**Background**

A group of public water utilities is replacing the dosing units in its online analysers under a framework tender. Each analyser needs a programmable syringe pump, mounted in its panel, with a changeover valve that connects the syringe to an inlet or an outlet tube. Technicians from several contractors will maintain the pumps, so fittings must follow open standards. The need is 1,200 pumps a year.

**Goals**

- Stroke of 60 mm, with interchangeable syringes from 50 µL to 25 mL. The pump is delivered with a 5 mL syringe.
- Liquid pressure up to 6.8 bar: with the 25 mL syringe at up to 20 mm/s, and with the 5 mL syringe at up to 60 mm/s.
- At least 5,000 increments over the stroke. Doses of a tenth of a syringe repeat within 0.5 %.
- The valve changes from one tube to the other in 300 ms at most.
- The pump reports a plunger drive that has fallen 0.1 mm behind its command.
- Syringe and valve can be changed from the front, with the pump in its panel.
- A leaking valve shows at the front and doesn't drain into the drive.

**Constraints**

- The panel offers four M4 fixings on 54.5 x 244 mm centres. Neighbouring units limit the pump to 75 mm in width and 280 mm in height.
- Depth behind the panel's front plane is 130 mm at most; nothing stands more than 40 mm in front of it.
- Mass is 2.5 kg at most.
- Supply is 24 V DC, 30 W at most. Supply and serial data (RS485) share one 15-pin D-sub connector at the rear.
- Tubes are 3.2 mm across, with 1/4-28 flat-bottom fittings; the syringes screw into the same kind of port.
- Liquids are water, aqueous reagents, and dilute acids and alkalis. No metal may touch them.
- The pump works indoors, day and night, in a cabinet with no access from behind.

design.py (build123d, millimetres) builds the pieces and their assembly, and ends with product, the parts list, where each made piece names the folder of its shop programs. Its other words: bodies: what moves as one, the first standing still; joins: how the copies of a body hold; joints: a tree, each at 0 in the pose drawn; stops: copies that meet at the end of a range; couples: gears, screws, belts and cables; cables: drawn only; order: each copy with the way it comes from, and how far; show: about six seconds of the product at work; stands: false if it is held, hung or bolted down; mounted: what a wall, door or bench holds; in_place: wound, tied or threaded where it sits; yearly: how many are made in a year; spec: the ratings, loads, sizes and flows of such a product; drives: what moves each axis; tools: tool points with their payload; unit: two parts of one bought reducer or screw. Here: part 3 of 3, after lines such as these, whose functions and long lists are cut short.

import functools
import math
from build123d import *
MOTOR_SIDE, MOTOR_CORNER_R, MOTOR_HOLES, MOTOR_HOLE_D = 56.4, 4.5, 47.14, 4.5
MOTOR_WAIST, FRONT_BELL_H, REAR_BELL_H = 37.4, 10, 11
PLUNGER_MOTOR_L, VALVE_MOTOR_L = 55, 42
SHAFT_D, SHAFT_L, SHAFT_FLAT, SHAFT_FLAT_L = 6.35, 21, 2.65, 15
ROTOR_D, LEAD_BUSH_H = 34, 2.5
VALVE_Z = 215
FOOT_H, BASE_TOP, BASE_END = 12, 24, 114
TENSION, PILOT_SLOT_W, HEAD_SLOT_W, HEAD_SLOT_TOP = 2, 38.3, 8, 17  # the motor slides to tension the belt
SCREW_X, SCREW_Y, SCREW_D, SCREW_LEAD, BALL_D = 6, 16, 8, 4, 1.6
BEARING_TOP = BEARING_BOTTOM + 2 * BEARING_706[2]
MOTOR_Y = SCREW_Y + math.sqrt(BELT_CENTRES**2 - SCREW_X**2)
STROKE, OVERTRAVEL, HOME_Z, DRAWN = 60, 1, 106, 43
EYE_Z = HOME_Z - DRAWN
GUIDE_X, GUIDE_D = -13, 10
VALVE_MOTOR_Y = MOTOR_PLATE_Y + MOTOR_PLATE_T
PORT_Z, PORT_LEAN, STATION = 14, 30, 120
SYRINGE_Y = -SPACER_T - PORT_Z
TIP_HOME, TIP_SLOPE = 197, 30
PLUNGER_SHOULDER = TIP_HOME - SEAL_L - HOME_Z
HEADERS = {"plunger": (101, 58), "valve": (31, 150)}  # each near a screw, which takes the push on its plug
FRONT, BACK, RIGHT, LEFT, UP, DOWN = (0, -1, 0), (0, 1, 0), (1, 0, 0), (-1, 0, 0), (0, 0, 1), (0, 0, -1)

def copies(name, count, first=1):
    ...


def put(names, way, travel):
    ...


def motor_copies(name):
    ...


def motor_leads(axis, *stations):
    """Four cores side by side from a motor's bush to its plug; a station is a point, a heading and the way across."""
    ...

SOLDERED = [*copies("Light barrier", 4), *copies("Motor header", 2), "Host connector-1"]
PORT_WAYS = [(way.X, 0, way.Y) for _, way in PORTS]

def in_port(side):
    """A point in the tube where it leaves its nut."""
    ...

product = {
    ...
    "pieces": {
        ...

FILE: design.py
        **{name: {"bought": size, "finish": "stainless steel"} for name, size in {
            "Base screw": "ISO4762 M4x20", "Top block screw": "ISO4762 M4x20", "Motor screw": "ISO4762 M4x20", "Post screw": "ISO4762 M4x16",
            "Corner screw": "ISO7380 M4x12", "Valve screw": "ISO7045 M4x35", "Retainer screw": "ISO10642 M3x10", "Plate screw": "ISO7045 M3x8",
            "Board screw": "ISO7045 M3x8", "Guard screw": "ISO7045 M3x8", "Flag screw": "ISO7045 M2x4", "Disc screw": "ISO7045 M2x4", "Set screw": "ISO4026 M3x4",
            "Case screw": "ISO10642 M2.5x10", "Valve dowel": "ISO2338 3x20", "Nut": "ISO4032 M4", "Locknut": "ISO4035 M6x0.75",
            "Plate washer": "ISO7089 M3", "Board washer": "ISO7089 M3", "Guard washer": "ISO7089 M3", "Spring washer": "ISO7089 M5", "Gimbal screw": "ISO4762 M2.5x16"}.items()},
    },
    "bodies": {
        "frame": ["Faceplate-1", "Base-1"],
        "carriage": ["Carriage-1", *copies("Guide bush", 2), "Stay bush-1", "Gimbal-1", *copies("Gimbal screw", 2), "Ball nut-1",
                     "Home flag-1", *copies("Flag screw", 2), "Plunger rod-1", "Plunger seal-1", "Seal O-ring-1", "Lock screw-1"],
        "screw": ["Ball screw-1", *copies("Thrust bearing inner", 2), "Top bearing inner-1", "Locknut-1", "Screw pulley-1",
                  "Encoder hub-1", "Encoder disc-1", *copies("Set screw", 2)],
        "plunger rotor": ["Plunger motor rotor-1", "Motor pulley-1", "Set screw-3"],
        "valve rotor": ["Valve motor rotor-1", "Coupler-1", "Set screw-4", "Valve disc-1", *copies("Disc screw", 2),
                        "Valve stem-1", "Valve core-1", "Valve spring-1", "Spring washer-1"],
    },
    # Locknut, ball nut, posts, set screws and the screws behind the faceplate are set with threadlocker.
    # Retainer screws: 0.3 N m, crosswise. Case screws: 0.1 N m.
    # Gimbal screws: 0.5 N m with threadlocker; their 2000 N are twice the stall's thrust.
    "joins": [
        *[[dowel, "Faceplate-1", "press"] for dowel in (*copies("Dowel", 2), "Valve dowel-1")],
        *[[part, "Valve body-1", "press"] for part in (*copies("Valve sleeve", 2), "Port washer-1")],
        ["Heat sink-1", "Control board-1", "glue"],  # by its own tape
        ["Drip ledge-1", "Faceplate-1", "glue"],  # epoxy along its whole length, so that nothing creeps behind it
        *[[bush, "Carriage-1", "press"] for bush in copies("Guide bush", 2)],
        ["Stay bush-1", "Carriage-1", "press"],
        *[[rod, "Base-1", "press"] for rod in ("Guide rod-1", "Stay rod-1")],
        ["Stem bush-1", "Valve spacer-1", "press"],
        ["Encoder disc-1", "Encoder hub-1", "glue"],  # epoxy on spigot and shoulder
        ["Cap insert-1", "Syringe cap-1", "press"],
        ["Barrel-1", "Syringe cap-1", "glue"],
        ["Collar O-ring-1", "Barrel-1", "press"],  # squeezed by a quarter, it holds the collar by friction
        ["Plunger seal-1", "Plunger rod-1", "snap"],  # pressed on wet, and its skirt rolled down behind head and barbs
        ["Ferrule-1", "Inlet tube-1", "crimp"],  # the nut's cone closes the ferrule on the tube
        ["Ferrule-2", "Outlet tube-1", "crimp"],  # the nut's cone closes the ferrule on the tube
        *[[part, "Control board-1", "solder"] for part in SOLDERED],
        *[[f"Motor plug-{k}", f"Motor header-{k}", "press"] for k in (1, 2)],  # held by sprung contacts and a detent
    ],
    "joints": [
        {"name": "plunger", "type": "slide", "on": "frame", "moves": "carriage", "at": (GUIDE_X, SCREW_Y, EYE_Z), "axis": UP, "range": [DRAWN - STROKE - OVERTRAVEL, DRAWN]},
        {"name": "screw", "type": "hinge", "on": "frame", "moves": "screw", "at": (SCREW_X, SCREW_Y, BEARING_TOP), "axis": UP},
        {"name": "plunger rotor", "type": "hinge", "on": "frame", "moves": "plunger rotor", "at": (0, MOTOR_Y, BASE_TOP), "axis": UP},
        {"name": "valve", "type": "hinge", "on": "frame", "moves": "valve rotor", "at": (0, SYRINGE_Y, VALVE_Z), "axis": FRONT},
    ],
    "stops": [  # in use the controller stops short of both
        {"joint": "plunger", "at": DRAWN, "between": ["Carriage-1", "Top block-1"]},
        {"joint": "plunger", "at": DRAWN - STROKE - OVERTRAVEL, "between": ["Carriage-1", "Base-1"]},
    ],
    "couples": [
        {"follows": "screw", "drive": "plunger", "ratio": -360 / SCREW_LEAD, "between": ["Ball screw-1", "Ball nut-1"], "unit": True},
        {"follows": "plunger rotor", "drive": "screw", "between": ["Motor pulley-1", "Screw pulley-1"], "belt": "Belt-1"},
    ],
    # Plunger: 0.4 N m running and 0.7 N m at a crawl, through a 1:1 belt and a 4 mm lead at 85%; the forces are the nut's. A half step is 0.01 mm.
    #   The guide bushes, 45 apart, leave 400 to 450 of the 530 N for the plunger; with their seals' friction 5 mL ask 100 N and 25 mL 380 N.
    #   At 380 N the arm's root bears 78 MPa, 59 by Goodman. The carriage tilts 1.8 mrad at most; the gimbal, at 57 N m a radian, leaves the nut 0.2 mrad and 0.1 N m.
    #   The bushes' play loses 0.025 mm at each reversal; the controller overruns each fill and returns, so every dose starts with the play taken up.
    #   On 24 V the winding gives 0.55 N m at 30 mm/s and 0.35 at 60; the 30 W supply allows 0.4 and 0.2, which is 200 N at the plunger.
    #   The controller sets the current to the syringe that is fitted, and stops when the encoder falls behind.
    # Valve: direct drive, 120 degrees in 250 ms with both ramps; the core's friction asks about 0.1 N m.
    "drives": [
        {"joint": "plunger", "by": ["Plunger motor stator-1", "Plunger motor rotor-1"], "rated": 530, "peak": 930, "speed": 60},
        {"joint": "valve", "by": ["Valve motor stator-1", "Valve motor rotor-1"], "rated": 0.35, "peak": 0.5, "speed": 720},
    ],
    "tools": [{"on": "Plunger rod-1", "at": (0, SYRINGE_Y, EYE_Z), "payload_kg": 28.8}],  # no weight, but the 283 N of a 25 mL syringe at 6.8 bar
    # Supply: 24 V, 1.25 A from the host on pins 1 and 9 of the DA-15, through a 2 A time-lag fuse and a polarity diode. The host cuts it to stop the drives.
    #   Switching on draws 0.65 A2s at most, under a tenth of what melts the fuse.
    #   24 V: two TMC2226 drivers on 3 A JST XH plugs and 0.25 mm2 cores; the plunger's shunts allow 1.6 A a phase at most, the valve runs at 1 A.
    #   5 V, 0.5 A (LM2594): the four light barriers and the TTL outputs. 3.3 V (AMS1117): controller, memory, RS232, RS485 and CAN.
    # RS485: pins 11 and 12 of the DA-15 reach the transceiver U8 over the TVS array D4, an SM712 on the board's inner face
    # Plunger motor: driver U2, header J2, first four cores. Valve motor: driver U3, header J3, last four cores.
    # The encoder, home and valve barriers are soldered to the board and reach the controller's inputs by its tracks. No cable moves.
    "cables": [
        *motor_leads("plunger", ((0, MOTOR_Y + MOTOR_SIDE / 2 + LEAD_BUSH_H, BASE_TOP + PLUNGER_MOTOR_L - REAR_BELL_H / 2), BACK, RIGHT),
                     ((0, HEADERS["plunger"][0], 67), DOWN, RIGHT)),
        *motor_leads("valve", ((0, VALVE_MOTOR_Y + VALVE_MOTOR_L - REAR_BELL_H / 2, VALVE_Z - MOTOR_SIDE / 2 - LEAD_BUSH_H), DOWN, RIGHT),
                     ((2, 60, 160), (0, -0.8, -0.6), RIGHT), ((6, 39, HEADERS["valve"][1]), FRONT, UP)),
    ],
    "order": [
        {"put": ["Base-1"]},
        put(["Guide rod-1", "Stay rod-1"], UP, 25),
        {"group": "carriage", "steps": [
            {"put": ["Carriage-1"]},
            put("Guide bush-1", UP, 25),
            put("Guide bush-2", DOWN, 25),
            put("Stay bush-1", UP, 15),
            {"group": "ball screw", "steps": [{"put": ["Ball screw-1", "Ball nut-1"]}, put("Gimbal-1", UP, 115)]},
            put("@ball screw", UP, 120),
            put(copies("Gimbal screw", 2), DOWN, 25),  # left slack for now
            put("Home flag-1", BACK, 15),
            put(copies("Flag screw", 2), BACK, 15)]},
        put("@carriage", UP, 175),
        put(["Thrust bearing outer-1", "Thrust bearing inner-1"], DOWN, 40),
        put(["Thrust bearing outer-2", "Thrust bearing inner-2"], DOWN, 40),
        put("Locknut-1", DOWN, 30),
        put("Bearing retainer-1", DOWN, 30),
        put(copies("Retainer screw", 2, first=3), DOWN, 35),
        put("Top block-1", UP, 35),
        put(["Top bearing outer-1", "Top bearing inner-1"], UP, 25),
        {"group": "encoder", "steps": [{"put": ["Encoder hub-1"]}, put("Encoder disc-1", UP, 10)]},
        put("@encoder", UP, 20),
        put("Set screw-1", LEFT, 40),
        {"group": "faceplate", "steps": [{"put": ["Faceplate-1"]}, put("Drip ledge-1", FRONT, 15), put(copies("Dowel", 2), BACK, 20), put("Valve dowel-1", FRONT, 25), put(copies("Motor post", 3), BACK, 20)]},
        put("@faceplate", FRONT, 60),
        put([*copies("Base screw", 2), *copies("Top block screw", 2)], BACK, 30),
        put(copies("Retainer screw", 2), DOWN, 35),  # once the carriage has been run down and the gimbal's screws tightened through these two holes
        put("Screw pulley-1", DOWN, 25),
        put("Set screw-2", LEFT, 40),
        {"put": ["Belt-1"], "in_place": "wound"},  # looped slack over the screw's pulley
        {"group": "plunger motor", "steps": [{"put": motor_copies("Plunger motor")}, put("Motor pulley-1", DOWN, 25), put("Set screw-3", LEFT, 40)]},
        {"put": ["@plunger motor"], "path": [(0, -TENSION / 2, 0), (0, 0, SHAFT_L + 3), (0, 90, 0)]},  # from behind, down into the belt's loop, then drawn back with 50 N until its screws are tight
        put(copies("Motor screw", 4), DOWN, 40),
        put(copies("Motor nut", 4), UP, 55),
        {"group": "valve drive", "steps": [
            {"put": motor_copies("Valve motor")},
            put("Motor plate-1", FRONT, 30),
            put(copies("Plate washer", 4), FRONT, 25),
            put(copies("Plate screw", 4), FRONT, 30),
            put("Corner screw-1", FRONT, 35),
            put("Nut-1", BACK, 45),
            put("Coupler-1", FRONT, 20),
            put("Set screw-4", UP, 30),
            put("Valve disc-1", FRONT, 25),
            put(copies("Disc screw", 2), FRONT, 25)]},
        put("@valve drive", BACK, 115),
        put(copies("Post screw", 3), BACK, 60),
        {"group": "board", "steps": [{"put": ["Control board-1"]}, put(SOLDERED, LEFT, 15), put("Heat sink-1", RIGHT, 15)]},
        put("@board", RIGHT, 40),
        put(copies("Board washer", 3), RIGHT, 20),
        put(copies("Board screw", 3), RIGHT, 20),
        put(copies("Motor plug", 2), LEFT, 55),
        {"group": "valve", "steps": [
            {"put": ["Valve body-1"]},
            put(copies("Valve sleeve", 2), BACK, 25),
            put("Port washer-1", DOWN, 15),
            put("Valve core-1", BACK, 25),
            put("Valve stem-1", BACK, 25),
            put("Valve spring-1", BACK, 30),
            put("Spring washer-1", BACK, 25),
            {"group": "spacer", "steps": [{"put": ["Valve spacer-1"]}, put("Stem bush-1", FRONT, 20)]},
            put("@spacer", BACK, 30),
            put(copies("Case screw", 2), BACK, 25)]},
        put("@valve", FRONT, 30),

        {"group": "syringe", "steps": [
            {"put": ["Syringe cap-1"]},
            put("Cap insert-1", DOWN, 20),
            put("Barrel-1", DOWN, 15),
            {"group": "plunger", "steps": [{"put": ["Plunger rod-1"]}, put("Seal O-ring-1", UP, 10), put("Plunger seal-1", UP, 15)]},
            put("@plunger", DOWN, 50),
            {"group": "collar", "steps": [{"put": ["Barrel collar-1"]}, put("Collar O-ring-1", UP, 10)]},
            put("@collar", DOWN, 70)]},
        {"put": ["@syringe"], "path": [(0, 0, -9), (0, -30, 0)]},
        put("Lock screw-1", FRONT, 25),
        put(copies("Valve screw", 2), FRONT, 45),  # last, so that the syringe has lined the valve up within the dowel's play
        *[step for k, tube, way in ((1, "Inlet tube", PORT_WAYS[0]), (2, "Outlet tube", PORT_WAYS[2])) for step in (
            {"group": tube, "steps": [{"put": [f"{tube}-1"]}, put(f"Tube nut-{k}", [-v for v in way], 25), put(f"Ferrule-{k}", [-v for v in way], 10)]},
            put(f"@{tube}", way, 15))],
        put("Guard-1", FRONT, 60),
        put(copies("Guard washer", 4), FRONT, 50),
        put(copies("Guard screw", 4), FRONT, 55),
    ],
    "show": [
        {"move": {"plunger": DRAWN - STROKE}, "seconds": 0.8},
        {"move": {"valve": STATION}, "seconds": 0.5},
        {"move": {"plunger": DRAWN}, "seconds": 2.4},
        {"move": {"valve": -STATION}, "seconds": 0.6},
        {"move": {"valve": 0}, "seconds": 0.4},
        {"move": {"plunger": 0}, "seconds": 1.5},
    ],
    "stands": False,  # screwed into the host's panel; on the bench it stands on the faceplate's edge and its two feet
    "mounted": ["Faceplate-1"],
    "spec": {
        "size": [None, 153, None],
        "grams": 2300,
        "volts": 24,
        "watts": 30,
        "loads": [{"on": "Plunger rod-1", "newtons": 283, "way": DOWN, "at": (0, SYRINGE_Y, EYE_Z + PLUNGER_SHOULDER)}, {"in": "Barrel-1", "bar": 6.8}],
        "flows": [{"of": "water", "bar": 6.8, "in": in_port(-1), "out": (0, SYRINGE_Y, TIP_HOME - 10), "open": {"valve": 0}, "shut": {"valve": STATION}, "bore": 1},
                  {"of": "water", "bar": 6.8, "in": (0, SYRINGE_Y, TIP_HOME - 10), "out": in_port(1), "open": {"valve": STATION}, "shut": {"valve": 0}, "bore": 1}],
    },
}
